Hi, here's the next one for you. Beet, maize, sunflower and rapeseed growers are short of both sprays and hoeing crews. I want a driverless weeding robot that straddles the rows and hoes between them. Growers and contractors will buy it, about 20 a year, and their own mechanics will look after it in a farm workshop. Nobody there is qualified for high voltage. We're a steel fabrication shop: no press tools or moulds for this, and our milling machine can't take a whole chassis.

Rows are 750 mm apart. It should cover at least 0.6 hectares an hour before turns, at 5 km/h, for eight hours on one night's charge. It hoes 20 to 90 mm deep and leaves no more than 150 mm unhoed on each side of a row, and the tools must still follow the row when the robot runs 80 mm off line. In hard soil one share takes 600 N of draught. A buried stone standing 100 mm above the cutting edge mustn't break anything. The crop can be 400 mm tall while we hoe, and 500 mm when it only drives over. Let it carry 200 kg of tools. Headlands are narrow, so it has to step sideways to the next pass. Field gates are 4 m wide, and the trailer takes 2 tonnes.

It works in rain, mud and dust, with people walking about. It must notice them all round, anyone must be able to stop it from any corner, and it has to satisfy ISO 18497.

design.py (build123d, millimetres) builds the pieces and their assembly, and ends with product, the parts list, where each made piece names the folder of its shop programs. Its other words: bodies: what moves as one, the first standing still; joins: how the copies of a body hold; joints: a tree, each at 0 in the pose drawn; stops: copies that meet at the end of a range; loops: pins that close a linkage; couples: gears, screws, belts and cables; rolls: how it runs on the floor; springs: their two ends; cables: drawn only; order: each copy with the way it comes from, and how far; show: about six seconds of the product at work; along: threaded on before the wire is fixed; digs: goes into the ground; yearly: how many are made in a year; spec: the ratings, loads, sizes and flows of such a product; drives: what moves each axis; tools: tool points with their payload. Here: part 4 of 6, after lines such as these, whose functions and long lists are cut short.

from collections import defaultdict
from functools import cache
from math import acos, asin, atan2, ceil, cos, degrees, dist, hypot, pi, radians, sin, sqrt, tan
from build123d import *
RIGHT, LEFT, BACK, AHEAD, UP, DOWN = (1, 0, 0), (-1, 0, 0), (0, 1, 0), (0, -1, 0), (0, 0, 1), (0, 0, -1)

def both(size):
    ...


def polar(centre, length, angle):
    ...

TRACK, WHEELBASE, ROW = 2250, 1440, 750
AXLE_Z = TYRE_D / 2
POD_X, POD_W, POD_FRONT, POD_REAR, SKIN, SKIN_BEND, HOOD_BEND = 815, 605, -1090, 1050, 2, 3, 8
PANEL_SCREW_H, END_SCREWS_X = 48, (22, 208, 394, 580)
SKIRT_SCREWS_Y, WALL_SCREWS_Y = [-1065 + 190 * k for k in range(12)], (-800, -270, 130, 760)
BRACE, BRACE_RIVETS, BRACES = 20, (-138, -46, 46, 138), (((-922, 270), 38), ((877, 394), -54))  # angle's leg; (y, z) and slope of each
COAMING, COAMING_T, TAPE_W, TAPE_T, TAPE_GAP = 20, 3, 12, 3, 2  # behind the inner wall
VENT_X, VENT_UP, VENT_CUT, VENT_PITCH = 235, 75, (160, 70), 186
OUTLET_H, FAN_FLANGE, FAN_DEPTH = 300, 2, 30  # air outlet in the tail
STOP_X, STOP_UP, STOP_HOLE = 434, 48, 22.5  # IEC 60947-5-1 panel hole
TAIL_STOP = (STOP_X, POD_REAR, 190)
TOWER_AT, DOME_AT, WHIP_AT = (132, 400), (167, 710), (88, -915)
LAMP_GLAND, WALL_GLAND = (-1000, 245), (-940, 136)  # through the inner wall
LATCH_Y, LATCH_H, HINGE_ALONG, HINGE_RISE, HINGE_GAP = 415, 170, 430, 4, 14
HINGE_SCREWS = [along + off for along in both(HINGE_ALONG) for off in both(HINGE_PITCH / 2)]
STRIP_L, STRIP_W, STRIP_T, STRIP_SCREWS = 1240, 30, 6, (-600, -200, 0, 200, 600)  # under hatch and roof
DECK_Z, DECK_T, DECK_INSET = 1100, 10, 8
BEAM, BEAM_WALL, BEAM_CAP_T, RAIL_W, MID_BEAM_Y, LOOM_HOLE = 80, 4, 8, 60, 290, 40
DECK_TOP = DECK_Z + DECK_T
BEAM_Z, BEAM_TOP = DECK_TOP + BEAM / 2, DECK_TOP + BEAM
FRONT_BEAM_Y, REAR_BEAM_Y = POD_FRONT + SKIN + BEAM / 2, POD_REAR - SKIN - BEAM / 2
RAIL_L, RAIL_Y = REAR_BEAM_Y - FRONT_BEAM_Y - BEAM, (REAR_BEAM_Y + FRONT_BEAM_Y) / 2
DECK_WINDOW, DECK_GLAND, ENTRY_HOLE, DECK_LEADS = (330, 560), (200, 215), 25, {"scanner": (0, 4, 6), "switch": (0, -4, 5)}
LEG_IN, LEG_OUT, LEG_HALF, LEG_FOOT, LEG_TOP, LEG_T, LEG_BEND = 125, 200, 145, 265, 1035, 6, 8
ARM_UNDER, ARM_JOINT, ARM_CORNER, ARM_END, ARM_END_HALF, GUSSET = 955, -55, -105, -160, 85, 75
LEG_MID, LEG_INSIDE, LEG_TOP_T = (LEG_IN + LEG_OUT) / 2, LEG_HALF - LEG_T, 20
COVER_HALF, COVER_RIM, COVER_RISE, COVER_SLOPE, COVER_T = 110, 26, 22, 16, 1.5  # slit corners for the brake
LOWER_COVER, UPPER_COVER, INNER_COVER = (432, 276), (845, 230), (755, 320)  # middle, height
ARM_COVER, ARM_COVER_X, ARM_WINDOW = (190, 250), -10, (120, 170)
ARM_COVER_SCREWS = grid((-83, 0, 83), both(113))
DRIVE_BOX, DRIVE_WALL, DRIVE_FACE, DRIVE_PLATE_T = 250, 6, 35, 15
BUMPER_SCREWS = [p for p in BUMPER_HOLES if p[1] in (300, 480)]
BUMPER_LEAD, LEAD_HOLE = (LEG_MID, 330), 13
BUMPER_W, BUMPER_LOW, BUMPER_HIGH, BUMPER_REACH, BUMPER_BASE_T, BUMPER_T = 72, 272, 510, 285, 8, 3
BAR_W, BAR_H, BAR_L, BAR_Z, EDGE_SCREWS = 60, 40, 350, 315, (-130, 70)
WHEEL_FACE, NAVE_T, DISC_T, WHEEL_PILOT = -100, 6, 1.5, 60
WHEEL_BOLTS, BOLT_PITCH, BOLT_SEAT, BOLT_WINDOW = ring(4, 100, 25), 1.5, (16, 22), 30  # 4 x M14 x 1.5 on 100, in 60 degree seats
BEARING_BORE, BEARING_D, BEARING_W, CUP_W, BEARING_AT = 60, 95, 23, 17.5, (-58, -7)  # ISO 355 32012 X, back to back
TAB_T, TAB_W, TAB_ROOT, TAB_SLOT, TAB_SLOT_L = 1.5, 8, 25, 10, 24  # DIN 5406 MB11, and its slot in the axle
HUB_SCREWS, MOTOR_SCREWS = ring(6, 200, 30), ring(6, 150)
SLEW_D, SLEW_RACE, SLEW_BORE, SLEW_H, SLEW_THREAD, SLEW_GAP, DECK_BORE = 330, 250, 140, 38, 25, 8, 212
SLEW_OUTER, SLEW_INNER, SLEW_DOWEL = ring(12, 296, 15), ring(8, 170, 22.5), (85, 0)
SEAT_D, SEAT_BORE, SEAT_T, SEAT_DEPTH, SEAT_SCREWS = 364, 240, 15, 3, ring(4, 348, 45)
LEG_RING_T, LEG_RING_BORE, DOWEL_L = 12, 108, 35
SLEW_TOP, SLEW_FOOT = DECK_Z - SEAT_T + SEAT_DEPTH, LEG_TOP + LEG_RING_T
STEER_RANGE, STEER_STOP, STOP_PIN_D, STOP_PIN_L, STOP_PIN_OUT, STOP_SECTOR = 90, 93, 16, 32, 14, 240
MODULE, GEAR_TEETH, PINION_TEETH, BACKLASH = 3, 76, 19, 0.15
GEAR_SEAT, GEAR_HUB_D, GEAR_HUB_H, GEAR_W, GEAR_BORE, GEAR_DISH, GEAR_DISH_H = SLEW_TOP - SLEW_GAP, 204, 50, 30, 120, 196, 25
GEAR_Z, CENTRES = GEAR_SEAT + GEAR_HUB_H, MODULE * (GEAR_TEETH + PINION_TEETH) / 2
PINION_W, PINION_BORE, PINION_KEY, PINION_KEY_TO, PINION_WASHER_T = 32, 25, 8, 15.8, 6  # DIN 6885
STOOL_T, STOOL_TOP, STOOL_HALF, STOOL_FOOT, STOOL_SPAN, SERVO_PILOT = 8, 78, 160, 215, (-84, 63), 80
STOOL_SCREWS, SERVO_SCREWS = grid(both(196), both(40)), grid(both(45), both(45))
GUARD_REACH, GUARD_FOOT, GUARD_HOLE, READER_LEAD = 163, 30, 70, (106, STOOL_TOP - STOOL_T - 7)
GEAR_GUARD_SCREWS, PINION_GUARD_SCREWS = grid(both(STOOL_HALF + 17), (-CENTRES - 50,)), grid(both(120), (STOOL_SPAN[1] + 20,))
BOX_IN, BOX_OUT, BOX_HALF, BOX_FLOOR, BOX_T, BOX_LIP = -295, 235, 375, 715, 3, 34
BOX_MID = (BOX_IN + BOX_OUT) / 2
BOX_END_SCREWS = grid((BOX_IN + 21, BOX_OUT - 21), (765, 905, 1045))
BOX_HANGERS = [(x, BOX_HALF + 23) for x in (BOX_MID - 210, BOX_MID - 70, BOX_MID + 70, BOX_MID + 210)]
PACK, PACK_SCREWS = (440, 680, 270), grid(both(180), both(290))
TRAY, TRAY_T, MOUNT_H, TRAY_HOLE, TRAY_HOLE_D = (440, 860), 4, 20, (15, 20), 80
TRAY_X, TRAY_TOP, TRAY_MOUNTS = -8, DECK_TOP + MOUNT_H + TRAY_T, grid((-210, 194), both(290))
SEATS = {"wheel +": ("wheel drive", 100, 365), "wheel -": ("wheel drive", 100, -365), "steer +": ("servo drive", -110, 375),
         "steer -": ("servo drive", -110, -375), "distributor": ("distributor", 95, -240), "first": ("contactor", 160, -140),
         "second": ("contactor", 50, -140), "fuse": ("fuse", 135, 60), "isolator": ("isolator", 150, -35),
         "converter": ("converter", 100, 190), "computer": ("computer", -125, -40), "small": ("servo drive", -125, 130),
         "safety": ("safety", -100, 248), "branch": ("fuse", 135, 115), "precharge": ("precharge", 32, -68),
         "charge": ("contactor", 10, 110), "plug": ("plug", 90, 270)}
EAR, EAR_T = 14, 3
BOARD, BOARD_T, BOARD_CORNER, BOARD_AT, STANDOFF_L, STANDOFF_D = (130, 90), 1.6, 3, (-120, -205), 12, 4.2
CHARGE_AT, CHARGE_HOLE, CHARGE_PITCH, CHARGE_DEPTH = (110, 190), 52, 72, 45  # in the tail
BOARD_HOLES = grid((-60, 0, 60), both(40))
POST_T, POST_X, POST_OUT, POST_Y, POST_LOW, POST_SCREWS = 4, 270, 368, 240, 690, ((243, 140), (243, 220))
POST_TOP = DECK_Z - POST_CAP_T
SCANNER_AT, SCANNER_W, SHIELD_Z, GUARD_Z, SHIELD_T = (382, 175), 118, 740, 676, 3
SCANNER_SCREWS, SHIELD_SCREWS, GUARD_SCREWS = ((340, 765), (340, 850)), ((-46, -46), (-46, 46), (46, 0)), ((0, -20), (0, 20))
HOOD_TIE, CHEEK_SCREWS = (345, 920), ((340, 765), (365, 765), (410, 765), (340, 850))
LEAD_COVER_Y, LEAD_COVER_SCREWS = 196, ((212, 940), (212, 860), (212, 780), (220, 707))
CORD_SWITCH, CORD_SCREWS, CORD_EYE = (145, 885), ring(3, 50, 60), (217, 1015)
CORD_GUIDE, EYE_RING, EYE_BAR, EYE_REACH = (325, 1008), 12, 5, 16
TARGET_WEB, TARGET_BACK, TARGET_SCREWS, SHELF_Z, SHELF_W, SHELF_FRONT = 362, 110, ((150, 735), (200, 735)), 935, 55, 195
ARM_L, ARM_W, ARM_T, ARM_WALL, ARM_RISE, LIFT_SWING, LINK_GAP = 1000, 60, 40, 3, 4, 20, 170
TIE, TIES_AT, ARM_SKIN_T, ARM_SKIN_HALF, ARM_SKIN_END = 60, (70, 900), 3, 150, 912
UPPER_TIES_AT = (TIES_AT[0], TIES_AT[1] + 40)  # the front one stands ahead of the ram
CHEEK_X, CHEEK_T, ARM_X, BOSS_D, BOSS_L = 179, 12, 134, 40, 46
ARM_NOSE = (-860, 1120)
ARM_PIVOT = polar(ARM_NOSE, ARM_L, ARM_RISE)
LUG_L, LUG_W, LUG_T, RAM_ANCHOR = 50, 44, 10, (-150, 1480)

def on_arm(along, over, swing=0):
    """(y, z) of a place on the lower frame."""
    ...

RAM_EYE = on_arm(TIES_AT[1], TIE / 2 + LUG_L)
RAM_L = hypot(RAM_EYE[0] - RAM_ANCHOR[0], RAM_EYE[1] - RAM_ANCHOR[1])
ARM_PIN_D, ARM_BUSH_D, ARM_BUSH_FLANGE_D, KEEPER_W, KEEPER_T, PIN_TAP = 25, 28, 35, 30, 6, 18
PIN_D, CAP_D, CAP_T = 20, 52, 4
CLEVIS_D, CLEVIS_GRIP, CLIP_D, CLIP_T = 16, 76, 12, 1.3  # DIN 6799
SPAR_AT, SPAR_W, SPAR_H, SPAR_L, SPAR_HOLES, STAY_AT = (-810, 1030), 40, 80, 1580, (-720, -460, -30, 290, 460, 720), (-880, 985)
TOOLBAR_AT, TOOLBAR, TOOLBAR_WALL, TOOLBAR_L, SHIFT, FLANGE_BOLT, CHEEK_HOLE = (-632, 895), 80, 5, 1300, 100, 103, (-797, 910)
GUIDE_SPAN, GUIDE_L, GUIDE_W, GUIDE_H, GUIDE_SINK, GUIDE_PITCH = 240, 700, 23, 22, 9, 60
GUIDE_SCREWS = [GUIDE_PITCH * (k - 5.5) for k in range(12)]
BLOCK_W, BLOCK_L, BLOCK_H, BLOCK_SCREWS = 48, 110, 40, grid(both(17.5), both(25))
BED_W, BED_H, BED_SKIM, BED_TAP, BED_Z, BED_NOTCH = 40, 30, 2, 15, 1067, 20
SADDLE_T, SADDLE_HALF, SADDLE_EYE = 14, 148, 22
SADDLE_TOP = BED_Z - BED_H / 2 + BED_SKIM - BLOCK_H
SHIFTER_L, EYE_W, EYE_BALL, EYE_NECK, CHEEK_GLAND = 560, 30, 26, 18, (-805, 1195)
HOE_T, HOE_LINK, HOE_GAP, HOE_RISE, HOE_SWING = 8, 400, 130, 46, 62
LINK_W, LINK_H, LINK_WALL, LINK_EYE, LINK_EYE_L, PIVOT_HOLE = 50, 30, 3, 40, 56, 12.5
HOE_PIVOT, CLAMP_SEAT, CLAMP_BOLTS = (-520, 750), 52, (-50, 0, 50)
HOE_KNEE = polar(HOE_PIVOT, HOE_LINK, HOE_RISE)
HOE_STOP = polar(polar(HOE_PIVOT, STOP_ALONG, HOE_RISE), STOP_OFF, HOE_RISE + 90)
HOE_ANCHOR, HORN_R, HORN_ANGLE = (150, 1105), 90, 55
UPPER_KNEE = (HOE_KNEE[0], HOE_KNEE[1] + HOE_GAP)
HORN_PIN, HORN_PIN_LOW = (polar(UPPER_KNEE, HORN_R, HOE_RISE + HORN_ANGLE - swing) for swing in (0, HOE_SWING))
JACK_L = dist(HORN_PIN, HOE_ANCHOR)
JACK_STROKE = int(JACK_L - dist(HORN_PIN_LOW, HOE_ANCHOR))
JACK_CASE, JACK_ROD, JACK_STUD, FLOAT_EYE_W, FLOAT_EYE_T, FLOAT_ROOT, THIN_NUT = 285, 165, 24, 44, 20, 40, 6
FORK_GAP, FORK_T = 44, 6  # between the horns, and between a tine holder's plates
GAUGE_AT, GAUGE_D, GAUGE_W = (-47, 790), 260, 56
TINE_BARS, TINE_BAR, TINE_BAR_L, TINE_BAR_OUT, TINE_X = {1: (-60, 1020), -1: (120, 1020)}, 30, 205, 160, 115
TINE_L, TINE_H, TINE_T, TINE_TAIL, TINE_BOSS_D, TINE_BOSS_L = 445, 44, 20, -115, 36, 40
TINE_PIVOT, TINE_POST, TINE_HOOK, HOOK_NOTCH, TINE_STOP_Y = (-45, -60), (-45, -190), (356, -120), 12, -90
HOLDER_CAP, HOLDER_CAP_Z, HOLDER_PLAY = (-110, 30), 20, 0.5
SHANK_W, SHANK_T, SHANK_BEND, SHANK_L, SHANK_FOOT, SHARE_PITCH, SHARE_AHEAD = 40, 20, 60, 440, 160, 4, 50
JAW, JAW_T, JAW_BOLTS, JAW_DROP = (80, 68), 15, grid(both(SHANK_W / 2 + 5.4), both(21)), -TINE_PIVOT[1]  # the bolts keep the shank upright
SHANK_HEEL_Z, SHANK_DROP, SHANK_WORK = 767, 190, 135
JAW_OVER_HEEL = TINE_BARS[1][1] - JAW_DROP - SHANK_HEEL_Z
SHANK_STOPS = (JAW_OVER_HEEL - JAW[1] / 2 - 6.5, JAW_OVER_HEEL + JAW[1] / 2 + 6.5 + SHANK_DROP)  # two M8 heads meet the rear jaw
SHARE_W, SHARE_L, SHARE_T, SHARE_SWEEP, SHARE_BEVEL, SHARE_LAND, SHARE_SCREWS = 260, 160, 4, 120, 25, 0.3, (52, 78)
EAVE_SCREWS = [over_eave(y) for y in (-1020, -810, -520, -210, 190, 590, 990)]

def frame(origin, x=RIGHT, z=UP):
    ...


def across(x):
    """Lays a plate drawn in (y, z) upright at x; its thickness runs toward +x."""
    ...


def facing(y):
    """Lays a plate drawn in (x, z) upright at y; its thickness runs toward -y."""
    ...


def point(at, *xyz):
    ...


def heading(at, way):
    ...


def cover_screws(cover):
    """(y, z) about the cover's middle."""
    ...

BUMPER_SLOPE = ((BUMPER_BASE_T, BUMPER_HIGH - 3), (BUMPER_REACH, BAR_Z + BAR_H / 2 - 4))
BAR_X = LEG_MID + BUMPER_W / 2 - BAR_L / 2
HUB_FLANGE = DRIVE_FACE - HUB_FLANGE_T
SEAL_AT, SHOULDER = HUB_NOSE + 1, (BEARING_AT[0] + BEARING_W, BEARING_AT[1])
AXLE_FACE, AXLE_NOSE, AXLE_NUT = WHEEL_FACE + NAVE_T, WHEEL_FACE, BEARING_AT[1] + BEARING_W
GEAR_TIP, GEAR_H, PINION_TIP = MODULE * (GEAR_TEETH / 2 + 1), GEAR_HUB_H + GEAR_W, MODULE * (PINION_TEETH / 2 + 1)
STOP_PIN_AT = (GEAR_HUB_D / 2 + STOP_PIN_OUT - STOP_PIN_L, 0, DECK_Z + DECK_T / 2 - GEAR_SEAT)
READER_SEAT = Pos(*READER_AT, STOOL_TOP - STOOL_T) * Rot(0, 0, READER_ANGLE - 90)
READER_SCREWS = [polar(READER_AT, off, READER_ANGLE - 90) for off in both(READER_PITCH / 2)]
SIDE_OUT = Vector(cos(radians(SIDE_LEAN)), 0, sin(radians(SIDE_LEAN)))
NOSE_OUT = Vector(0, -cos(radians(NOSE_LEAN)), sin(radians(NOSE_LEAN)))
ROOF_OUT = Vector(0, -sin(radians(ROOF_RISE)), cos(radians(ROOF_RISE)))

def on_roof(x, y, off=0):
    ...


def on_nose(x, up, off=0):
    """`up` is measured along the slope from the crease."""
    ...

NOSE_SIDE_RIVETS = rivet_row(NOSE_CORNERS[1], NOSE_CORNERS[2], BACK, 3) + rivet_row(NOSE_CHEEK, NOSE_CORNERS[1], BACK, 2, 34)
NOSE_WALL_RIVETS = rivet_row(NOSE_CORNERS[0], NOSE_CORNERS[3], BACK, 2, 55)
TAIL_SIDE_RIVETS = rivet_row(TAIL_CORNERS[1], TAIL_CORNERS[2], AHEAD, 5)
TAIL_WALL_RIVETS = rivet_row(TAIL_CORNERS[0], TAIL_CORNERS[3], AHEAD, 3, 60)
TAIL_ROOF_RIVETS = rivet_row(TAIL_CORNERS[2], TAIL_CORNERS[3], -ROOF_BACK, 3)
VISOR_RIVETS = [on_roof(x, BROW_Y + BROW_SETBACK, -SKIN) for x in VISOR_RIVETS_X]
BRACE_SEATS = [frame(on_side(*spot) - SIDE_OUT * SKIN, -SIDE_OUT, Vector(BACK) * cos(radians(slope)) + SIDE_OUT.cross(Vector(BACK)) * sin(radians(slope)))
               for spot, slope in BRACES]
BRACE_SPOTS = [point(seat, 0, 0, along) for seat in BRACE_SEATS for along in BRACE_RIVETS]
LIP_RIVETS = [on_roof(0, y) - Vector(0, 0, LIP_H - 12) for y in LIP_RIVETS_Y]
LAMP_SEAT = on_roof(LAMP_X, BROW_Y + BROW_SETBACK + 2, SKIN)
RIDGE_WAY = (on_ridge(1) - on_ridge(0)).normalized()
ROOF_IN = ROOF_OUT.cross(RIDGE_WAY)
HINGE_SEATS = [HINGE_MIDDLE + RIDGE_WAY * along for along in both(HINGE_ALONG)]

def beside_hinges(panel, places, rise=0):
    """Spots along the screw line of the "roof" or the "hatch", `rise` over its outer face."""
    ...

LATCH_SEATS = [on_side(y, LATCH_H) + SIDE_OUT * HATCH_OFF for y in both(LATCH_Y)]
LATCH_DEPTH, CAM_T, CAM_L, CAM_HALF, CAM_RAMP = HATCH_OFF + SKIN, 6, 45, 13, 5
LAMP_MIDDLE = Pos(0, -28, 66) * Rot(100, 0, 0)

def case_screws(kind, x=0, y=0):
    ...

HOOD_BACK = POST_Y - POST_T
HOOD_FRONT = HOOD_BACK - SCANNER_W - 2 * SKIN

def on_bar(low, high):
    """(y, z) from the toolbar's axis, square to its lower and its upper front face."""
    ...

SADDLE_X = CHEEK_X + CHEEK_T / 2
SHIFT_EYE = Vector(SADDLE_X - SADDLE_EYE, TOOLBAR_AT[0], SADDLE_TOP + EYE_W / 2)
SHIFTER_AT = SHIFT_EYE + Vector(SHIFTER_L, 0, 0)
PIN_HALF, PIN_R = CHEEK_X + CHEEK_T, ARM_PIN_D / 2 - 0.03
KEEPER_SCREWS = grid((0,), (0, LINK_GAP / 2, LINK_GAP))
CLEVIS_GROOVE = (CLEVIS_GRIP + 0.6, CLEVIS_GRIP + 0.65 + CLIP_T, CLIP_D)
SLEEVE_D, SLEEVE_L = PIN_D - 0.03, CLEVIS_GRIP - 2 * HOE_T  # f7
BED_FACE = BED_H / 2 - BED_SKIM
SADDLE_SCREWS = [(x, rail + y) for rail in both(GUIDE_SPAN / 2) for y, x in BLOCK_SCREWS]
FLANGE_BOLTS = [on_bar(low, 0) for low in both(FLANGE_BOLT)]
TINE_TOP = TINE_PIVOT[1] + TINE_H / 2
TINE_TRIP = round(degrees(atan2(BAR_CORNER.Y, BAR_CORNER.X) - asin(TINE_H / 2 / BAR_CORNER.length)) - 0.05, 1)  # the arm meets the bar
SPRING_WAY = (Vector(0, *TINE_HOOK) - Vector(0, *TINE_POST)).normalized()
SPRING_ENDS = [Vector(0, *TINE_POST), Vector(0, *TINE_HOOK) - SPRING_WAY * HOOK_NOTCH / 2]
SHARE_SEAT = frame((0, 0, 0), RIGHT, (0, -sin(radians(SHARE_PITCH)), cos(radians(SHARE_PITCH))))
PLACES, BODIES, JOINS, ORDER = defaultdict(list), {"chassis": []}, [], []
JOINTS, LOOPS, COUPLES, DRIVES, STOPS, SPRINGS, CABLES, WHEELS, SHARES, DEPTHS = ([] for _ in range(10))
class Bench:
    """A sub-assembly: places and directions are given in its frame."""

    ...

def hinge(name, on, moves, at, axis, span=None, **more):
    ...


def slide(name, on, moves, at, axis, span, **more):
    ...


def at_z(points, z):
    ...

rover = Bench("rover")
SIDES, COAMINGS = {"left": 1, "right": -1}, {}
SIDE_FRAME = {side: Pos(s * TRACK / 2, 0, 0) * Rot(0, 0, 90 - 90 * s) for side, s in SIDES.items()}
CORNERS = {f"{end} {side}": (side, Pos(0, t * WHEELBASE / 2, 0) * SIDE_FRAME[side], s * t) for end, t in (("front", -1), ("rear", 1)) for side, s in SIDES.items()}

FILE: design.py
def hang_battery(side):
    box = Bench(f"{side} battery box", SIDE_FRAME[side])
    trough = box.put("Battery box")
    for e in both(1):
        box.set_nuts("M6x3", [(x, e * (BOX_HALF - BOX_T), z) for x, z in BOX_END_SCREWS], (0, e, 0), trough)
    box.put("Battery", Pos(BOX_MID, 0, BOX_FLOOR + BOX_T), UP, 400)
    box.fit("Cap screw M8x16", [(BOX_MID + x, y, BOX_FLOOR) for x, y in PACK_SCREWS], DOWN)
    for e in both(1):
        box.put("Box end", Pos(BOX_MID, 0, 0) * Rot(0, 0, 90 - 90 * e), (0, e, 0))
        box.fit("Button screw M6x16", [(x, e * BOX_HALF, z) for x, z in BOX_END_SCREWS], (0, e, 0))
    rover.mount(box, DOWN, 100)
    for piece, under in (("Washer M10", 0), ("Cap screw M10x16", 2)):
        rover.fit(piece, [point(box.at, x, e * y, DECK_Z - BOX_T - under) for x, y in BOX_HANGERS for e in both(1)], DOWN)


def weld_leg(leg):
    liner = leg.put("Leg liner")
    cheeks = [leg.put("Leg cheek", facing(y), (0, y, 0), weld=[liner]) for y in (-LEG_INSIDE, LEG_HALF)]
    back = leg.put("Leg back", across(LEG_OUT - LEG_T), RIGHT, weld=[liner, *cheeks])
    nose = leg.put("Leg nose", Location(), LEFT, 150, weld=[liner, *cheeks])
    top = leg.put("Leg top", Pos(0, 0, LEG_TOP - LEG_TOP_T), UP, weld=[back, nose, *cheeks])
    mount, seam = Bench(f"{leg.name} drive box", leg.at, leg.body), (DRIVE_FACE + DRIVE_PLATE_T, 0, AXLE_Z)
    box = mount.put("Drive box", frame(seam, BACK, RIGHT))
    mount.put("Drive plate", frame(seam, BACK, LEFT), LEFT, weld=[box])
    leg.mount(mount, LEFT, 80)
    JOINS.append([box, liner, "weld"])
    leg.put("Dowel", Pos(*SLEW_DOWEL, SLEW_FOOT + 10 - DOWEL_L), UP, 40, press=[top])
    leg.put("Leg ring", Pos(0, 0, LEG_TOP), UP, 40)


def fit_bumper(leg, e):
    bumper = Bench(f"{leg.name} bumper", leg.at, leg.body)
    arm = Pos(LEG_MID, e * LEG_HALF, 0) * Rot(0, 0, 90 - 90 * e)
    base = bumper.put("Bumper base", arm * facing(BUMPER_BASE_T))
    sides = [bumper.put("Bumper side", arm * across(x), (0, e, 0), weld=[base]) for x in (-BUMPER_W / 2, BUMPER_W / 2 - BUMPER_T)]
    high, low = (Vector(0, *p) for p in BUMPER_SLOPE)
    bumper.put("Bumper ridge", arm * frame((high + low) / 2, RIGHT, Vector(RIGHT).cross(low - high)) * Pos(0, 0, -BUMPER_T), (0, e, 1), weld=sides)
    bar = frame((BAR_X, e * (LEG_HALF + BUMPER_REACH + BAR_W / 2), BAR_Z), (0, e, 0), RIGHT)
    tube = bumper.put("Bumper bar", bar, (0, e, 0), weld=sides)
    corner = frame((LEG_MID - BUMPER_W / 2, e * (LEG_HALF + BUMPER_REACH), BAR_Z + BAR_H / 2 - 2.5 * BUMPER_T), RIGHT, (0, 0, e))
    bumper.put("Bumper gusset", corner * Pos(0, 0, -BUMPER_T / 2), UP, weld=[tube, sides[e < 0]])
    bumper.put("Safety edge", bar * Pos(BAR_W / 2, 0, 0), (0, e, 0))
    bumper.fit("Button screw M6x12", [point(bar, BAR_W / 2 - BUMPER_T, 0, x) for x in EDGE_SCREWS], (0, -e, 0), 75)
    bumper.fit("Grommet 13x3", [point(bar, BUMPER_T - BAR_W / 2, 0, LEG_MID - BAR_X)], (0, -e, 0), 15)
    leg.mount(bumper, (0, e, 0), 80)
    leg.fit("Cap screw M8x16", [(x, e * LEG_INSIDE, z) for x, z in BUMPER_SCREWS], (0, -e, 0), LEG_INSIDE, then=[(0, 0, 42), (120, 0, 0)])
    leg.fit("Grommet 13x14", [(LEG_MID, e * LEG_INSIDE, BUMPER_LEAD[1])], (0, e, 0), 30)


def fit_wheel(leg, name):
    wheel, axis = f"{name} wheel", frame((0, 0, AXLE_Z), BACK, RIGHT)
    hub = Bench(f"{name} hub", leg.at * axis, leg.body)
    housing, first, second = hub.put("Hub"), Pos(0, 0, BEARING_AT[0]), Pos(0, 0, AXLE_NUT) * Rot(180, 0, 0)
    hub.put("Bearing cup", first, DOWN, 60, press=[housing])
    hub.put("Bearing cup", second, UP, 60, press=[housing])
    cone = hub.put("Bearing cone", first, DOWN, 60, wheel)
    seal, track = hub.place("Hub seal", Pos(0, 0, SEAL_AT)), hub.place("Seal sleeve", Pos(0, 0, SEAL_AT), wheel)
    hub.step([seal, track], DOWN, 20)
    shaft = Bench(f"{name} axle", hub.at, wheel)
    axle = shaft.put("Axle")
    shaft.put("Mud ring", Location(), UP, 130, press=[axle])
    # A sleeve through the open hub backs the first cone's own ring while the axle is pressed in; the second slides on, and the nut sets the play
    hub.mount(shaft, DOWN, 120)
    JOINS.extend([[seal, housing, "press"], [axle, cone, "press"], [axle, track, "press"]])
    hub.put("Bearing cone", second, UP, 60, wheel)
    hub.put("Tab washer", Pos(0, 0, AXLE_NUT), UP, 40, wheel)
    hub.put("Axle nut", Pos(0, 0, AXLE_NUT + TAB_T), UP, 40, wheel)
    motor = [hub.place("Wheel gearmotor"), hub.place("Wheel shaft", body=wheel)]
    hub.step(motor, UP, 100)
    hub.fit("Cap screw M8x35", at_z(MOTOR_SCREWS, HUB_FLANGE), DOWN)
    leg.mount(hub, LEFT, 380)
    leg.fit("Cap screw M12x30", [point(axis, *p, HUB_FLANGE) for p in HUB_SCREWS], LEFT)
    tyre = leg.place("Tyre", axis, wheel)
    leg.step([leg.place("Rim", axis, wheel), tyre], LEFT, 300)
    leg.fit("Wheel bolt", [point(axis, *p, WHEEL_FACE) for p in WHEEL_BOLTS], LEFT, body=wheel)
    leg.put("Wheel disc", axis * Pos(0, 0, WHEEL_FACE), LEFT, body=wheel)
    leg.fit("Hub cap", [point(axis, 0, 0, WHEEL_FACE - DISC_T)], LEFT, body=wheel)
    hinge(wheel, leg.body, wheel, hub.at.position, RIGHT)
    # 2.4 kW at 3600 rpm through 90 : 1; the four pull 5 kN, against 2.4 kN of draught and 1.6 kN of rolling
    DRIVES.append({"joint": wheel, "by": motor, "rated": 500, "peak": 800, "speed": 240, "brake": True})
    WHEELS.append([wheel, tyre])


def stool_seat(e):
    return Pos(0, -e * CENTRES, DECK_TOP) * Rot(0, 0, 90 + 90 * e)


def build_corner(name):
    side, at, e = CORNERS[name]
    leg, deck = Bench(f"{name} leg", at, f"{name} leg"), Bench(name, at)
    weld_leg(leg)
    fit_bumper(leg, e)
    covers = [("Inner leg cover", INNER_COVER, frame((LEG_IN, 0, INNER_COVER[0]), AHEAD, LEFT)),
              *[(piece, size, frame((LEG_OUT, 0, size[0]), BACK, RIGHT)) for piece, size in (("Lower leg cover", LOWER_COVER), ("Upper leg cover", UPPER_COVER))]]
    for piece, size, seat in covers:
        leg.put(piece, seat, heading(seat, UP))
        leg.fit("Button screw M6x8", [point(seat, *p, COVER_T) for p in cover_screws(size)], heading(seat, UP))
    leg.put("Arm cover", Pos(ARM_COVER_X, 0, ARM_UNDER - COVER_T), DOWN)
    leg.fit("Button screw M6x8", [(ARM_COVER_X + x, y, ARM_UNDER - COVER_T) for x, y in ARM_COVER_SCREWS], DOWN)
    fit_wheel(leg, name)

    deck.put("Ring seat", frame((0, 0, DECK_Z), RIGHT, DOWN), DOWN)
    deck.fit("Cap screw M6x25", at_z(SEAT_SCREWS, DECK_Z - SEAT_T), DOWN)
    deck.step([deck.place("Slewing outer ring", Pos(0, 0, SLEW_TOP - SLEW_H)), deck.place("Slewing inner ring", Pos(0, 0, SLEW_FOOT), leg.body)], DOWN, 80)
    deck.fit("Cap screw M12x65", at_z(SLEW_OUTER, DECK_TOP), UP, 80)
    deck.mount(leg, DOWN, 80)
    spur = Bench(f"{name} gear", at * Pos(0, 0, GEAR_SEAT), leg.body)
    gear = spur.put("Steering gear")
    spur.put("Steering stop", frame(STOP_PIN_AT, BACK, RIGHT), RIGHT, 40, press=[gear])
    deck.mount(spur, UP, 120)
    deck.fit("Cap screw M12x120", at_z(SLEW_INNER, GEAR_SEAT + GEAR_H - GEAR_DISH_H), UP, 140, leg.body)
    deck.put("Encoder ring", Pos(0, 0, GEAR_SEAT + GEAR_H), UP, 40, leg.body, glue=[gear])

    seat = stool_seat(e)
    stool = Bench(f"{name} stool", at * seat)
    stool.put("Motor stool")
    stool.put("Encoder head", READER_SEAT, DOWN)
    stool.fit("Cap screw M4x16", at_z(READER_SCREWS, STOOL_TOP), UP)
    deck.mount(stool, UP, 100)
    for piece, over in (("Washer M10", 0), ("Cap screw M10x20", 2)):
        deck.fit(piece, [point(seat, *p, STOOL_T + over) for p in STOOL_SCREWS], UP)
    servo, spin = Bench(f"{name} servo", at * seat, f"{name} pinion"), Pos(0, 0, GEAR_Z - DECK_TOP) * Rot(0, 0, 90)
    motor = [servo.place("Steering gearmotor", Pos(0, 0, STOOL_TOP), "chassis"), servo.place("Steering shaft", spin)]
    servo.step(motor)
    pinion = servo.put("Steering pinion", spin, DOWN, 40)
    servo.put("Pinion washer", spin * Rot(180, 0, 0), DOWN, 20)
    servo.fit("Cap screw M10x25", [point(spin, 0, 0, -PINION_WASHER_T)], DOWN)
    deck.mount(servo, UP, 100)
    deck.fit("Cap screw M8x20", [point(seat, *p, STOOL_TOP + 12) for p in SERVO_SCREWS], UP)
    for piece in ("Gear guard", "Pinion guard"):
        deck.put(piece, seat, UP, 100)
    deck.fit("Button screw M6x10", [point(seat, *p, SKIN) for p in GEAR_GUARD_SCREWS + PINION_GUARD_SCREWS], UP)
    deck.fit("Grommet 70x2", [(0, 0, DECK_TOP + STOOL_TOP - SKIN)], UP, 20)
    deck.fit("Grommet 13x2", [point(seat, READER_LEAD[0], STOOL_SPAN[1] + 1, READER_LEAD[1])], heading(seat, BACK), 20)
    deck.put("Deck entry" if e > 0 else "Lidar entry" if name == "rear right" else "Blind grommet", Pos(DECK_GLAND[0], e * DECK_GLAND[1], DECK_Z), UP, 20)
    rover.steps += deck.steps

    steering = f"{name} steering"
    # The controller centres the toolbar before it steers past 60 degrees, which keeps the rear bumpers off the tines
    hinge(steering, "chassis", leg.body, point(at, 0, 0, LEG_TOP), UP, [-STEER_RANGE, STEER_RANGE])
    # The pinion is the gearmotor's output; the drive's figures are those at the leg, past the 4 : 1 pair
    hinge(servo.body, "chassis", servo.body, point(servo.at * spin, 0, 0, 0), UP)
    COUPLES.append({"follows": servo.body, "drive": steering, "ratio": -GEAR_TEETH / PINION_TEETH, "between": [pinion, gear]})
    DRIVES.append({"joint": steering, "by": motor, "rated": 400, "peak": 600, "speed": 30, "brake": True})


def hang_post(name):
    side, at, e = CORNERS[name]
    post = Bench(f"{name} post", at)
    cap = post.put("Post cap", Pos(0, 0, POST_TOP) if e > 0 else frame((0, 0, DECK_Z), RIGHT, DOWN))
    web = post.put("Scanner post" if e > 0 else "Target post", Location(), DOWN, weld=[cap])
    if e > 0:
        post.put("Cord switch", frame((POST_X + POST_T, *CORD_SWITCH), BACK, RIGHT), RIGHT, 120)
        post.fit("Button screw M5x12", [(POST_X, CORD_SWITCH[0] + y, CORD_SWITCH[1] + z) for y, z in CORD_SCREWS], LEFT)
        seat = Pos(*SCANNER_AT, SHIELD_Z + SHIELD_T)
        cover = Bench(f"{name} lead cover", at)
        cover.set_nuts("M5x2", [(POST_X + POST_T, *p) for p in LEAD_COVER_SCREWS], LEFT, cover.put("Lead cover"))
        post.mount(cover, RIGHT, 120)
        post.fit("Button screw M5x16", [(POST_X, *p) for p in LEAD_COVER_SCREWS], LEFT)
        post.put("Cord eye", frame((CORD_GUIDE[0], HOOD_BACK, CORD_GUIDE[1]), RIGHT, AHEAD), AHEAD, 30)
        post.fit("Lock nut M6", [(CORD_GUIDE[0], POST_Y, CORD_GUIDE[1])], BACK)
        post.put("Scanner hood", Location(), RIGHT, 120)
        post.fit("Button screw M6x16", [(HOOD_TIE[0], POST_Y, HOOD_TIE[1])], BACK)
        post.fit("Lock nut M6", [(HOOD_TIE[0], HOOD_BACK - SKIN, HOOD_TIE[1])], AHEAD, 20, then=[(0, 0, 60)])
        post.put("Scanner", seat, DOWN, 220)
        post.fit("Button screw M6x16", [(x, POST_Y, z) for x, z in SCANNER_SCREWS], BACK)
        post.fit("Button screw M6x10", [(x, HOOD_FRONT, z) for x, z in CHEEK_SCREWS], AHEAD)
        for piece, z, screws in (("Scanner shield", SHIELD_Z, SHIELD_SCREWS), ("Scanner guard", GUARD_Z, GUARD_SCREWS)):
            post.put(piece, Pos(*SCANNER_AT, z), DOWN)
            post.fit("Button screw M5x10", [(SCANNER_AT[0] + x, SCANNER_AT[1] + y, z) for x, y in screws], DOWN)
    else:
        post.put("Shelf gusset", facing(POST_T + 6 - SHELF_FRONT) * Pos(TARGET_WEB, SHELF_Z), RIGHT, weld=[web])
        post.set_nuts("M6x4", [(TARGET_WEB, -y, z) for y, z in TARGET_SCREWS], RIGHT, web)
        post.put("Target", Location(), RIGHT)
        post.fit("Button screw M6x16", [(TARGET_WEB + SKIN, -y, z) for y, z in TARGET_SCREWS], RIGHT)
    rover.mount(post, heading(at, RIGHT), 200)
    rover.fit("Cap screw M8x16", [point(at, x, e * y, POST_TOP) for x, y in POST_SCREWS], DOWN)


def pin_through(bench, at, body, then=()):
    """A clevis pin from the right, and its clip."""
    seat = at * frame((-CLEVIS_GRIP / 2, 0, 0), BACK, RIGHT)
    pin = bench.place("Clevis pin", seat, body)
    bench.step([pin], LEFT, 115, then)
    bench.put("E-clip", seat * Pos(0, 0, CLEVIS_GROOVE[0]) * Rot(0, 0, -90), UP, 25, body)
    return pin


def pin_arms(spot, rise, body):
    rover.put("Arm pin", frame((0, spot[0], spot[1] + rise), BACK, LEFT), LEFT, 2 * PIN_HALF + 10, body)


def keep_pins(spot, body):
    rover.put("Pin keeper", across(-PIN_HALF - KEEPER_T) * Pos(*spot), LEFT, 20, body)
    rover.fit("Cap screw M10x16", [(-PIN_HALF - KEEPER_T, spot[0], spot[1] + z) for _, z in KEEPER_SCREWS], LEFT, 30, body)


def weld_arms(body, rise):
    arms = Bench(body, body=body)
    along = lambda x: across(x) * Pos(ARM_PIVOT[0], ARM_PIVOT[1] + rise) * Rot(0, 0, 180 + ARM_RISE)
    ahead, over, middle = heading(along(0), RIGHT), heading(along(0), AHEAD), ARM_X + ARM_T / 2
    bars = [arms.put("Lift arm", frame(point(along(-middle), ARM_L / 2, 0, 0), RIGHT, ahead))]
    ties = [arms.put("Arm tie", along(0) * Pos(at, 0), RIGHT, weld=bars) for at in (UPPER_TIES_AT if rise else TIES_AT)]
    bars.append(arms.put("Lift arm", frame(point(along(middle), ARM_L / 2, 0, 0), RIGHT, ahead), RIGHT, weld=ties))
    if not rise:
        for out in (over, -over):
            arms.put("Arm skin", frame(along(0).position + out * ARM_W / 2, ahead, out), out, weld=bars + ties)
        for x in (-CLEVIS_GRIP / 2, CLEVIS_GRIP / 2 - LUG_T):
            arms.put("Ram lug", along(x) * Pos(TIES_AT[1], -TIE / 2 - LUG_L) * Rot(0, 0, -90), over, weld=ties[1:])
    for s, bar in zip(both(1), bars):
        bosses = arms.fit("Arm boss", [point(along(s * middle), end, 0, 0) for end in (0, ARM_L)], (s, 0, 0), 60)
        bushes = arms.fit("Arm bush", [point(along(s * (middle + BOSS_L / 2)), end, 0, 0) for end in (0, ARM_L)], (s, 0, 0), 25)
        JOINS.extend(join for seat, liner in zip(bosses, bushes) for join in ([seat, bar, "weld"], [liner, seat, "press"]))
    rover.mount(arms, DOWN, 330)
    pin_arms(ARM_PIVOT, rise, "chassis")


def bolt_pivots(bench, spots, body, grip=CLEVIS_GRIP, bolt="Hex bolt M12x100", head=1):
    for s in both(1):
        bench.fit("Washer M12", [(s * grip / 2, *p) for p in spots], (s, 0, 0), 20, body)
    bench.fit(bolt, [(head * (grip / 2 + 2.5), *p) for p in spots], (head, 0, 0), grip + 34, body)
    bench.fit("Lock nut M12", [(-head * (grip / 2 + 2.5), *p) for p in spots], (-head, 0, 0), 30, body)


def bolt_fork(bench, spot, body, head):
    bolt_pivots(bench, [spot], body, FORK_GAP + 2 * FORK_T, "Hex bolt M12x80", head)


def build_tine_arm(name, at, hoe):
    arm, pivot, depth = Bench(f"{name} arm", at, name), Vector(0, *TINE_PIVOT), f"{name} depth"
    plate = arm.put("Tine arm", across(-TINE_T / 2))
    eye = arm.put("Tine boss", frame(pivot, BACK, RIGHT), RIGHT, 40, weld=[plate])
    pad = Pos(0, 0, -JAW_DROP) * facing(TINE_L)
    arm.put("Front jaw", pad, BACK, 30, weld=[plate])
    for s in both(1):
        JOINS.append([*arm.fit("Pivot bush", [pivot + Vector(s * TINE_BOSS_L / 2, 0, 0)], (s, 0, 0), 25), eye, "press"])
    arm.put("Fork sleeve", frame(pivot - Vector(FORK_GAP / 2, 0, 0), BACK, RIGHT), RIGHT, 50, hoe)
    heel = Pos(0, TINE_L + SHANK_T, -JAW_DROP - JAW_OVER_HEEL)
    sole = heel * SHARE_SEAT * Pos(0, -SHARE_AHEAD, -SHARE_T)
    foot = Bench(depth, at, depth)
    shank = foot.put("Shank", heel)
    SHARES.extend([shank, foot.put("Share", sole, DOWN), *foot.fit("Button screw M8x16", [point(sole, 0, -y, 0) for y in SHARE_SCREWS], heading(sole, DOWN))])
    stops = foot.fit("Cap screw M8x12", [point(heel, 0, 0, z) for z in SHANK_STOPS], BACK)
    arm.mount(foot, BACK, 60)
    rear = arm.put("Rear jaw", pad * Pos(0, 0, -SHANK_T - CHEEK_T), BACK, 30)
    arm.fit("Hex bolt M10x50", [point(pad, *p, JAW_T) for p in JAW_BOLTS], AHEAD, 55)
    slide(depth, name, depth, point(at * heel, 0, 0, 0), DOWN, [0, SHANK_DROP], holds_by=[rear, shank])
    STOPS.extend({"joint": depth, "at": end, "between": [stop, rear]} for end, stop in zip((0, SHANK_DROP), stops))
    DEPTHS.append(depth)
    return arm, plate


def clamp_tine(hoe, body, name, s, bar):
    """The holder slides on from the bar's end; the bolts' heads lie inboard."""
    root = Pos(s * TINE_X, *TINE_BARS[s])
    tine = Bench(name, hoe.at * root, body)
    cap = tine.put("Holder cap", Pos(0, 0, HOLDER_CAP_Z))
    for x in (-FORK_GAP / 2 - FORK_T, FORK_GAP / 2):
        tine.put("Tine holder", across(x), (x, 0, 0), weld=[cap])
    arm, plate = build_tine_arm(name, tine.at, body)
    tine.mount(arm, BACK, 200)
    bolt_fork(tine, TINE_PIVOT, body, -s)
    coil = Bench(f"{name} spring", tine.at, body)
    spring = coil.put("Tine spring", frame(SPRING_ENDS[0], RIGHT, SPRING_WAY))
    coil.step([coil.place("Spring post", frame((-FORK_GAP / 2, *TINE_POST), BACK, RIGHT))], SPRING_WAY, 4, then=[(FORK_GAP, 0, 0)])
    tine.mount(coil, SPRING_WAY, HOOK_NOTCH / 2 + 1.5, then=[(0, 0, -80)])
    bolt_fork(tine, TINE_POST, body, -s)
    hoe.mount(tine, (s, 0, 0), 100)
    hoe.fit("Thin nut M12", [point(root, 0, y, HOLDER_CAP_Z + CHEEK_T) for y in (0, TINE_STOP_Y)], UP, body=body)
    for bolt, y, z in (("Hex bolt M12x35", 0, TINE_BAR / 2 + 35), ("Hex bolt M12x80", TINE_STOP_Y, TINE_TOP + 80)):
        (stop,) = hoe.fit(bolt, [point(root, 0, y, z)], UP, 90, body)
    hinge(f"{name} trip", body, name, point(tine.at, 0, *TINE_PIVOT), RIGHT, [0, TINE_TRIP], after={f"{body} lift": JACK_STROKE})
    STOPS.extend({"joint": f"{name} trip", "at": angle, "between": [plate, other]} for angle, other in ((0, stop), (TINE_TRIP, bar)))
    SPRINGS.append({"copy": spring, **{key: [owner, list(point(tine.at, *p))] for key, owner, p in zip(("from", "to"), (body, name), SPRING_ENDS)}})


JACK_WAY = (Vector(0, *HORN_PIN) - Vector(0, *HOE_ANCHOR)).normalized()
JACK_FRAME = frame((0, *HOE_ANCHOR), RIGHT, JACK_WAY)

def fit_jack(hoe, name):
    jack, shoulder = Bench(f"{name} actuator", hoe.at, f"{name} rod"), JACK_FRAME * Pos(0, 0, JACK_L - FLOAT_ROOT - THIN_NUT)
    unit = [jack.place("Hoe actuator", JACK_FRAME, jack.name), jack.place("Hoe rod", shoulder)]
    jack.step(unit)
    jack.put("Thin nut M12", shoulder, JACK_WAY, 30)
    eye = jack.put("Float eye", frame((-FLOAT_EYE_T / 2, *HORN_PIN), JACK_WAY, RIGHT), JACK_WAY, 30)
    pin = jack.put("Fork sleeve", frame((-FORK_GAP / 2, *HORN_PIN), BACK, RIGHT), RIGHT, 50, f"{name} upper link")
    hoe.mount(jack, UP, 150)
    pin_through(hoe, Pos(0, *HOE_ANCHOR), name)
    bolt_fork(hoe, HORN_PIN, f"{name} upper link", 1)
    hinge(f"{name} actuator swing", name, jack.name, point(hoe.at, 0, *HOE_ANCHOR), RIGHT)
    slide(f"{name} lift", jack.name, jack.body, point(hoe.at * shoulder, 0, 0, 0), -JACK_WAY, [0, JACK_STROKE], after={f"{name} float.slide": 0})
    # The horn's pin in the eye's slot: the hoe's weight keeps it at the inner end until the ground lifts the gauge wheel
    JOINTS.append({"name": f"{name} float", "type": "turn-slide", "on": jack.body, "moves": f"{name} upper link", "at": list(point(hoe.at, 0, *HORN_PIN)),
                   "axis": list(JACK_WAY), "about": RIGHT, "range": {"slide": [0, JACK_STROKE], "turn": [-HOE_SWING, 0]},
                   "after": {f"{name} lift": JACK_STROKE}, "holds_by": "load"})
    STOPS.append({"joint": f"{name} float.slide", "at": 0, "between": [pin, eye]})
    DRIVES.append({"joint": f"{name} lift", "by": unit, "rated": 3500, "peak": 4500, "speed": 15, "brake": True})


def build_hoe(name, x):
    hoe, at = Bench(name, Pos(x, 0, 0), "toolbar"), lambda p: Pos(0, *p)
    plates, low = (-CLEVIS_GRIP / 2, CLEVIS_GRIP / 2 - HOE_T), Vector(0, *on_bar(1, 0))
    seat = frame(Vector(0, *TOOLBAR_AT) + low * CLAMP_SEAT, RIGHT, low)
    clamp = hoe.put("Hoe clamp", seat)
    for u in plates:
        hoe.put("Hoe head", across(u) * Pos(*TOOLBAR_AT), -low, weld=[clamp])
    pivots, knees = [[(y, z + rise) for rise in (0, HOE_GAP)] for y, z in (HOE_PIVOT, HOE_KNEE)]
    links = []
    for level, pivot, knee, way in zip(("lower", "upper"), pivots, knees, (DOWN, UP)):
        start, end = Vector(0, *pivot), Vector(0, *knee)
        link = Bench(f"{name} {level} link", hoe.at, f"{name} {level} link")
        links.append(link.put("Hoe link", frame((start + end) / 2, RIGHT, end - start)))
        eyes = [link.put("Link eye", frame(p, end - start, RIGHT), p - (start + end) / 2, weld=links[-1:]) for p in (start, end)]
        if level == "upper":
            for u in (-FORK_GAP / 2 - FORK_T, FORK_GAP / 2):
                link.put("Link horn", frame(end + Vector(u, 0, 0), end - start, RIGHT), UP, weld=eyes[1:])
        for s in both(1):
            bushes = link.fit("Pivot bush", [p + Vector(s * LINK_EYE_L / 2, 0, 0) for p in (start, end)], (s, 0, 0), 25)
            JOINS.extend([bush, eye, "press"] for bush, eye in zip(bushes, eyes))
        for p, owner in ((start, "toolbar"), (end, name)):
            link.put("Pivot sleeve", frame(p - Vector(SLEEVE_L / 2, 0, 0), BACK, RIGHT), RIGHT, 70, owner)
        hoe.mount(link, way, 150)
    bolt_pivots(hoe, pivots, "toolbar")

    body = Bench(f"{name} body", hoe.at, name)
    sides = [body.put("Hoe side", across(plates[0]) * Pos(*HOE_KNEE))]
    bars = [body.put("Tine bar", frame((s * (TINE_BAR_OUT - TINE_BAR_L / 2), *p), BACK, RIGHT), (s, 0, 0), TINE_BAR_L, weld=sides) for s, p in TINE_BARS.items()]
    body.put("Hoe side", across(plates[1]) * Pos(*HOE_KNEE), RIGHT, TINE_BAR_OUT, weld=bars)
    body.put("Gauge wheel", frame((0, *GAUGE_AT), BACK, RIGHT), DOWN, 200, f"{name} gauge wheel")
    pin_through(body, at(GAUGE_AT), name)
    hoe.mount(body, BACK, 100)
    bolt_pivots(hoe, knees, name)
    stop = pin_through(hoe, at(HOE_STOP), "toolbar")
    fit_jack(hoe, name)
    for (side, s), bar in zip(SIDES.items(), bars):
        clamp_tine(hoe, name, f"{name} {side} tine", s, bar)

    hinge(f"{name} lower link", "toolbar", f"{name} lower link", (x, *pivots[0]), RIGHT, [-HOE_SWING, 0])
    hinge(f"{name} knee", f"{name} lower link", name, (x, *knees[0]), RIGHT, [0, HOE_SWING])
    hinge(f"{name} gauge wheel", name, f"{name} gauge wheel", (x, *GAUGE_AT), RIGHT)
    LOOPS.extend({"between": [f"{name} upper link", other], "at": [x, *p], "axis": RIGHT} for other, p in (("toolbar", pivots[1]), (name, knees[1])))
    STOPS.extend({"joint": f"{name} lower link", "at": angle, "between": [link, stop]} for angle, link in zip((0, -HOE_SWING), links))
    return hoe, hoe.at * seat


BAR_FRAME = frame((0, *TOOLBAR_AT), (0, *on_bar(-1, 0)), RIGHT)
SHIFTER_FRAME = frame(SHIFTER_AT, AHEAD, LEFT)
RAM_WAY = (Vector(0, *RAM_EYE) - Vector(0, *RAM_ANCHOR)).normalized()
RAM_FRAME = frame((0, *RAM_ANCHOR), LEFT, RAM_WAY)


def ram_line(swing):
    return Vector(*on_arm(TIES_AT[1], TIE / 2 + LUG_L, swing)) - Vector(*RAM_ANCHOR)


# The gauge wheels land near the end of the stroke; from there on they lift the hoes, whose pins run out along their slots
HANGING = GAUGE_AT[1] - GAUGE_D / 2 - HOE_LINK * (sin(radians(HOE_RISE)) - sin(radians(HOE_RISE - HOE_SWING)))
LANDING = degrees(asin(HANGING / ARM_L + sin(radians(ARM_RISE)))) - ARM_RISE
FLOATING = ARM_L * (sin(radians(ARM_RISE + LIFT_SWING)) - sin(radians(ARM_RISE + LANDING)))
FLOAT_RISE = degrees(asin(sin(radians(HOE_RISE - HOE_SWING)) + FLOATING / HOE_LINK))
HOE_FLOAT = ceil(dist(polar(UPPER_KNEE, HORN_R, FLOAT_RISE + HORN_ANGLE), HOE_ANCHOR) - JACK_L + JACK_STROKE)
RAM_STROKE, RAM_LANDING = int(ram_line(LIFT_SWING).length - RAM_L), int(ram_line(LANDING).length - RAM_L) - 1
RAM_SWING = ceil(ram_line(0).get_angle(ram_line(LIFT_SWING)))


def build_toolbar():
    bar = Bench("toolbar", body="toolbar")
    tube = bar.put("Toolbar", BAR_FRAME)
    for x in (-CHEEK_X, CHEEK_X - CHEEK_T):
        bar.put("Toolbar flange", across(x) * Pos(*TOOLBAR_AT), (x, 0, 0), TOOLBAR_L / 2, weld=[tube])
    for side, s in SIDES.items():
        slider = Bench(f"{side} slider", body="toolbar")
        cheek = slider.put("Toolbar cheek", across(s * SADDLE_X - CHEEK_T / 2) * Pos(*TOOLBAR_AT))
        slider.put("Saddle", frame((s * SADDLE_X, TOOLBAR_AT[0], SADDLE_TOP - SADDLE_T), (s, 0, 0)), UP, weld=[cheek])
        bar.mount(slider, (s, 0, 0), TOOLBAR_L / 2)
        for piece, over in (("Flange washer", 0), ("Cap screw M12x30", CAP_T)):
            bar.fit(piece, [(s * (CHEEK_X + CHEEK_T + over), TOOLBAR_AT[0] + y, TOOLBAR_AT[1] + z) for y, z in FLANGE_BOLTS], (s, 0, 0))
    return bar


def build_lift():
    weld_arms("upper arms", LINK_GAP)
    ram = [rover.place("Lift actuator", RAM_FRAME, "lift actuator"), rover.place("Lift rod", RAM_FRAME * Pos(0, 0, RAM_L), "lift rod")]
    rover.step(ram, DOWN, 450)
    pin_through(rover, Pos(0, *RAM_ANCHOR), "chassis")
    weld_arms("lower arms", 0)
    keep_pins(ARM_PIVOT, "chassis")
    pin_through(rover, Pos(0, *RAM_EYE), "lower arms", then=[(-CHEEK_X, 0, 0), (0, 0, -300)])

    carriage = Bench("carriage", body="carriage")
    spar = carriage.put("Carriage spar", frame((0, *SPAR_AT), BACK, RIGHT))
    cheeks = [carriage.put("Carriage cheek", across(x) * Pos(*TOOLBAR_AT), (x, 0, 0), SPAR_L / 2, weld=[spar]) for x in (-CHEEK_X - CHEEK_T, CHEEK_X)]
    carriage.put("Shift lug", Pos(SHIFTER_AT + Vector(0, 0, EYE_W / 2)), BACK, weld=[spar])
    beds = [frame((0, TOOLBAR_AT[0] + y, BED_Z), AHEAD, RIGHT) for y in both(GUIDE_SPAN / 2)]
    for bed in beds:
        carriage.put("Rail bed", bed, DOWN, weld=cheeks)
    carriage.put("Carriage stay", frame((0, *STAY_AT), BACK, RIGHT), AHEAD)
    for s in both(1):
        carriage.fit("Cap washer", [(s * (CHEEK_X + CHEEK_T), *STAY_AT)], (s, 0, 0), 20)
        carriage.fit("Cap screw M8x30", [(s * (CHEEK_X + CHEEK_T + CAP_T), *STAY_AT)], (s, 0, 0), 55)
        carriage.fit("Grommet 25x12", [(s * CHEEK_X, *CHEEK_GLAND)], (s, 0, 0), 20)
    for foot in (bed * Pos(0, BED_FACE, 0) for bed in beds):
        runners = {carriage.place("Guide block", foot * Pos(0, 0, x), "toolbar"): x for x in both(SADDLE_X)}
        carriage.step([carriage.place("Guide rail", foot), *runners], DOWN, 80)
        # The blocks are run to the middle for the screws that they cover
        for covered in (False, True):
            carriage.fit("Cap screw M6x25", [point(foot, 0, GUIDE_H - GUIDE_SINK, z) for z in GUIDE_SCREWS if (abs(abs(z) - SADDLE_X) < BLOCK_L / 2) == covered], DOWN)
        carriage.steps[-1]["aside"] = {runner: [-x * 2 / 3, 0, 0] for runner, x in runners.items()}
    carriage.mount(build_toolbar(), DOWN, 100)
    carriage.fit("Cap screw M6x20", [(s * SADDLE_X + x, TOOLBAR_AT[0] + y, SADDLE_TOP - SADDLE_T) for s in both(1) for x, y in SADDLE_SCREWS], DOWN, 30, "toolbar")
    shifter = [carriage.place("Shift actuator", SHIFTER_FRAME), carriage.place("Shift rod", frame(SHIFT_EYE, UP, LEFT), "toolbar")]
    balls = [carriage.place("Eye ball", Pos(SHIFTER_AT)), carriage.place("Eye ball", Pos(SHIFT_EYE), "toolbar")]
    carriage.step(shifter + balls, BACK, 60, then=[(300, 0, 0)])
    carriage.fit("Cap screw M12x45", [SHIFTER_AT - Vector(0, 0, EYE_W / 2)], DOWN, 50)
    carriage.fit("Cap screw M12x45", [SHIFT_EYE + Vector(0, 0, EYE_W / 2)], UP, 50, "toolbar")
    for side, s in SIDES.items():
        hoe, clamp = build_hoe(f"{side} hoe", s * ROW / 2)
        carriage.mount(hoe, (s, 0, 0), TOOLBAR_L / 2)
        for piece, z in (("Thin nut M12", CHEEK_T), ("Hex bolt M12x35", TOOLBAR / 2 + 35 - CLAMP_SEAT)):
            carriage.fit(piece, [point(clamp, u, 0, z) for u in CLAMP_BOLTS], heading(clamp, UP), body="toolbar")
    rover.mount(carriage, DOWN, 300)
    for rise in (0, LINK_GAP):
        pin_arms(ARM_NOSE, rise, "carriage")
    keep_pins(ARM_NOSE, "carriage")

    hinge("lower arms", "chassis", "lower arms", (0, *ARM_PIVOT), RIGHT, [0, LIFT_SWING])
    hinge("upper arms", "chassis", "upper arms", (0, ARM_PIVOT[0], ARM_PIVOT[1] + LINK_GAP), RIGHT, [0, LIFT_SWING])
    hinge("carriage", "lower arms", "carriage", (0, *ARM_NOSE), RIGHT, [-LIFT_SWING, 0])
    hinge("actuator swing", "chassis", "lift actuator", (0, *RAM_ANCHOR), RIGHT, [0, RAM_SWING])
    slide("lift", "lift actuator", "lift rod", (0, *RAM_EYE), RAM_WAY, [0, RAM_STROKE])
    slide("side shift", "carriage", "toolbar", (0, *TOOLBAR_AT), RIGHT, [-SHIFT, SHIFT])
    LOOPS.append({"between": ["upper arms", "carriage"], "at": [0, ARM_NOSE[0], ARM_NOSE[1] + LINK_GAP], "axis": RIGHT})
    LOOPS.append({"between": ["lift rod", "lower arms"], "at": [0, *RAM_EYE], "axis": RIGHT})
    DRIVES.append({"joint": "lift", "by": ram, "rated": 12000, "peak": 14000, "speed": 20, "brake": True})
    DRIVES.append({"joint": "side shift", "by": shifter, "rated": 2500, "peak": 3000, "speed": 100, "brake": True})


UNITS = {"wheel +": "Wheel drive", "wheel -": "Wheel drive", "steer +": "Steering drive", "steer -": "Steering drive", "distributor": "Distributor",
         "first": "Contactor", "second": "Contactor", "fuse": "Main fuse", "isolator": "Isolator", "converter": "Converter",
         "safety": "Safety controller", "branch": "Branch fuses", "precharge": "Precharge relay", "charge": "Contactor", "plug": "Battery plug"}
OWN_UNITS = {"left": {"computer": "Vision computer", "small": "Router"}, "right": {"computer": "Actuator driver", "small": "Radio receiver"}}
BOARD_Z = TRAY_TOP - TRAY_T + STANDOFF_L


def fit_tray(side):
    tray = Bench(f"{side} tray", SIDE_FRAME[side])
    plate = tray.put("Tray", Pos(0, 0, TRAY_TOP - TRAY_T))
    tray.fit("Grommet 80x4", [(*TRAY_HOLE, TRAY_TOP - TRAY_T)], UP, 20)
    spots = [(BOARD_AT[0] + x, BOARD_AT[1] + y) for x, y in BOARD_HOLES]
    JOINS.extend([post, plate, "press"] for post in tray.fit("Standoff", at_z(spots, TRAY_TOP - TRAY_T), UP, 20))
    tray.put("Controller board", Pos(*BOARD_AT, BOARD_Z), UP)
    tray.fit("Cap screw M3x8", at_z(spots, BOARD_Z + BOARD_T), UP)
    tray.step([tray.place(piece, Pos(*SEATS[seat][1:], TRAY_TOP)) for seat, piece in {**UNITS, **OWN_UNITS[side]}.items()], UP, 80)
    tray.fit("Button screw M4x8", at_z([p for seat in SEATS.values() for p in case_screws(*seat)], TRAY_TOP + EAR_T), UP, 80)
    rover.fit("Rubber mount", [point(tray.at, *p, DECK_TOP) for p in TRAY_MOUNTS], UP, 100)
    rover.mount(tray, UP, 100)
    rover.fit("Button screw M6x10", [point(tray.at, *p, TRAY_TOP) for p in TRAY_MOUNTS], UP)


def fit_lamp(bench, seat, stack):
    lamp = Bench(f"{bench.name} lamp", bench.at * seat)
    lamp.step([lamp.place("Work lamp"), lamp.place("Lamp lens", LAMP_MIDDLE)])
    bench.mount(lamp, heading(seat, UP), 40)
    bench.fit("Hex bolt M8x16", [point(seat, 0, 0, -stack)], heading(seat, DOWN), 18)


def fit_hatch(pod, side, m):
    body, out, roof = f"{side} hatch", m(SIDE_OUT), m(ROOF_OUT)
    hatch, hand = Bench(body, pod.at, body), side.capitalize()
    hatch.put(f"{hand} hatch")
    for bench, panel in ((hatch, "hatch"), (pod, "roof")):
        (middle,) = beside_hinges(panel, [0], -SKIN - STRIP_T / 2)
        bench.put("Hinge strip", frame(m(middle), m(ROOF_IN), m(RIDGE_WAY)), -roof, 20)
        bench.fit("Button screw M5x8", [m(p) for p in beside_hinges(panel, STRIP_SCREWS)], roof)
    seats, pairs = [frame(m(seat), m(ROOF_IN).cross(roof), roof) for seat in HINGE_SEATS], []
    for seat in seats:
        pairs.append([hatch.place("Hinge base", seat, "chassis"), hatch.place("Hinge leaf", seat)])
        hatch.step(pairs[-1], roof, 30)
    hatch.fit("Button screw M5x12", [m(p) for p in beside_hinges("hatch", HINGE_SCREWS, HINGE_RISE)], roof)
    latches = {}
    for end, spot in zip(("front", "rear"), LATCH_SEATS):
        name, seat = f"{side} {end} latch", frame(m(spot), m(Vector(BACK).cross(SIDE_OUT)), out)
        pair = [hatch.place("Latch body", seat), hatch.place("Latch handle", seat, name)]
        hatch.step(pair, out, 40)
        hatch.fit("Latch nut", [point(seat, 0, 0, -SKIN)], -out)
        hinge(name, body, name, point(pod.at * seat, 0, 0, 0), out, [0, 90], holds_by=pair)
        latches[name] = seat
    pod.mount(hatch, out + roof, 80)
    pod.fit("Button screw M5x12", [m(p) for p in beside_hinges("roof", HINGE_SCREWS, HINGE_RISE)], roof)
    for name, seat in latches.items():
        pod.put("Latch cam", seat * Pos(0, 0, -LATCH_DEPTH - CAM_T), -out, 20, name)
        pod.fit("Washer M5", [point(seat, 0, 0, -LATCH_DEPTH - CAM_T)], -out, 20, name)
        pod.fit("Button screw M5x12", [point(seat, 0, 0, -LATCH_DEPTH - CAM_T - 1)], -out, 20, name)
    hinge(body, "chassis", body, point(pod.at * seats[0], 0, 0, 0), heading(seats[0], LEFT), [0, 90], holds_by=pairs[0], after={name: 90 for name in latches})
    STOPS.append({"joint": body, "at": 90, "between": pairs[0]})


ROOF_FITTINGS = {"left": (("Signal tower", TOWER_AT), ("Roof antenna", DOME_AT)), "right": (("Whip antenna", WHIP_AT),)}


def build_pod(side):
    # The riveted seams get a bead of sealant, which is left off
    s, hand = SIDES[side], side.capitalize()
    m = lambda v: Vector(s * Vector(v).X, Vector(v).Y, Vector(v).Z)
    pod, roof = Bench(f"{side} pod", Pos(s * POD_X, 0, DECK_Z)), ROOF_OUT

    def let_in(bench, piece, seat, pitch=VENT_PITCH):
        bench.put(piece, seat, heading(seat, UP))
        bench.fit("Button screw M4x10", [point(seat, x, 0, -SKIN) for x in both(pitch / 2)], heading(seat, DOWN))

    nose, tail = Bench(f"{side} nose", pod.at), Bench(f"{side} tail", pod.at)
    nose.put(f"{hand} nose")
    inlet = frame(m(on_nose(VENT_X, VENT_UP)), RIGHT, NOSE_OUT)
    nose.put("Vent grille", inlet, NOSE_OUT)
    nose.put("Fan", inlet * Pos(0, 0, -SKIN), -NOSE_OUT)
    nose.fit("Button screw M4x12", [point(inlet, x, 0, -SKIN - FAN_FLANGE) for x in both(VENT_PITCH / 2)], -NOSE_OUT)
    tail.put(f"{hand} tail")
    for bench, spot, out in ((nose, on_nose(STOP_X, STOP_UP), NOSE_OUT), (tail, TAIL_STOP, Vector(BACK))):
        stop = frame(m(spot), RIGHT, out)
        bench.put("Stop collar", stop, out)
        bench.put("Stop button", stop, out)
        bench.put("Stop contacts", stop * Pos(0, 0, -SKIN) * Rot(180, 0, 0), -out)
    let_in(tail, "Vent grille", frame(m((VENT_X, POD_REAR, OUTLET_H)), RIGHT, BACK))
    let_in(tail, "Charge socket", frame(m((CHARGE_AT[0], POD_REAR, CHARGE_AT[1])), RIGHT, BACK), CHARGE_PITCH)

    shell = pod.put(f"{hand} hood")
    for seat in BRACE_SEATS:
        pod.put("Hood brace", frame(m(seat.position), m(-SIDE_OUT), m(heading(seat, UP)) * s) * Pos(0, -(BRACE + SKIN) / 2, 0), m(-SIDE_OUT), 30)
    pod.fit("Rivet 4x4", [m(p + SIDE_OUT * SKIN) for p in BRACE_SPOTS], m(SIDE_OUT))
    pod.mount(nose, -m(RIDGE_WAY), 150)
    pod.fit("Rivet 4x4", [m(p + SIDE_OUT * SKIN) for p in NOSE_SIDE_RIVETS], m(SIDE_OUT))
    pod.put(f"{hand} visor", Location(), NOSE_OUT + roof)
    pod.fit("Rivet 4x6", [m(p + roof * 2 * SKIN) for p in VISOR_RIVETS], roof)
    fit_lamp(pod, frame(m(LAMP_SEAT), RIGHT, roof), 3 * SKIN)
    for piece, spot in ROOF_FITTINGS[side]:
        pod.put(piece, frame(m(on_roof(*spot)), RIGHT, roof), roof)
        pod.fit("Panel nut", [m(on_roof(*spot) - roof * SKIN)], -roof)
    pod.put(f"{hand} hatch seal", Location(), m(SIDE_OUT), glue=[shell])
    fit_hatch(pod, side, m)

    # The pod is closed on the frame: wall, hood with nose, and tail each go against their own tube, and slots take up the difference
    site = Bench(f"{side} site", pod.at)
    end_screws = lambda y, way: site.fit("Button screw M6x16", [m((x, y, PANEL_SCREW_H)) for x in END_SCREWS_X], way)
    wall_rivets = lambda spots: site.fit("Rivet 4x4", [m(p - Vector(SKIN, 0, 0)) for p in spots], m(LEFT))
    site.put("Wall seal", frame(m((SKIN + TAPE_GAP / 2, RAIL_Y, BEAM_TOP - DECK_Z + COAMING - TAPE_W / 2)), RIGHT, BACK), m(LEFT), 20, glue=[COAMINGS[s]])
    wall = site.put("Pod wall", across(min(0, s * SKIN)), UP, 600)
    site.set_nuts("M6x2", [(0, y, z - DECK_Z) for y, z in EAVE_SCREWS], m(LEFT), wall)
    for piece, spot in ((f"{hand} wall entry", WALL_GLAND), ("Grommet 13x2", LAMP_GLAND)):
        site.put(piece, frame((0, *spot), BACK, m(RIGHT)), m(RIGHT), 20)
    site.fit("Button screw M6x16", [(0, y, BEAM_Z - DECK_Z) for y in WALL_SCREWS_Y], m(LEFT), 20)
    site.mount(pod, UP, 600)
    site.fit("Button screw M6x16", [m((POD_W, y, BEAM_Z - DECK_Z)) for y in SKIRT_SCREWS_Y], m(RIGHT))
    end_screws(POD_FRONT, AHEAD)
    wall_rivets(LIP_RIVETS + NOSE_WALL_RIVETS)
    site.mount(tail, BACK, 80)
    end_screws(POD_REAR, BACK)
    site.fit("Rivet 4x4", [m(p + SIDE_OUT * SKIN) for p in TAIL_SIDE_RIVETS], m(SIDE_OUT))
    site.fit("Rivet 4x4", [m(p + roof * SKIN) for p in TAIL_ROOF_RIVETS], roof)
    wall_rivets(TAIL_WALL_RIVETS)
    rover.steps += site.steps


CAMERA_SEATS = [frame((x, FRONT_BEAM_Y + BEAM / 2, BEAM_Z), LEFT, BACK) for x in both(ROW / 2)]
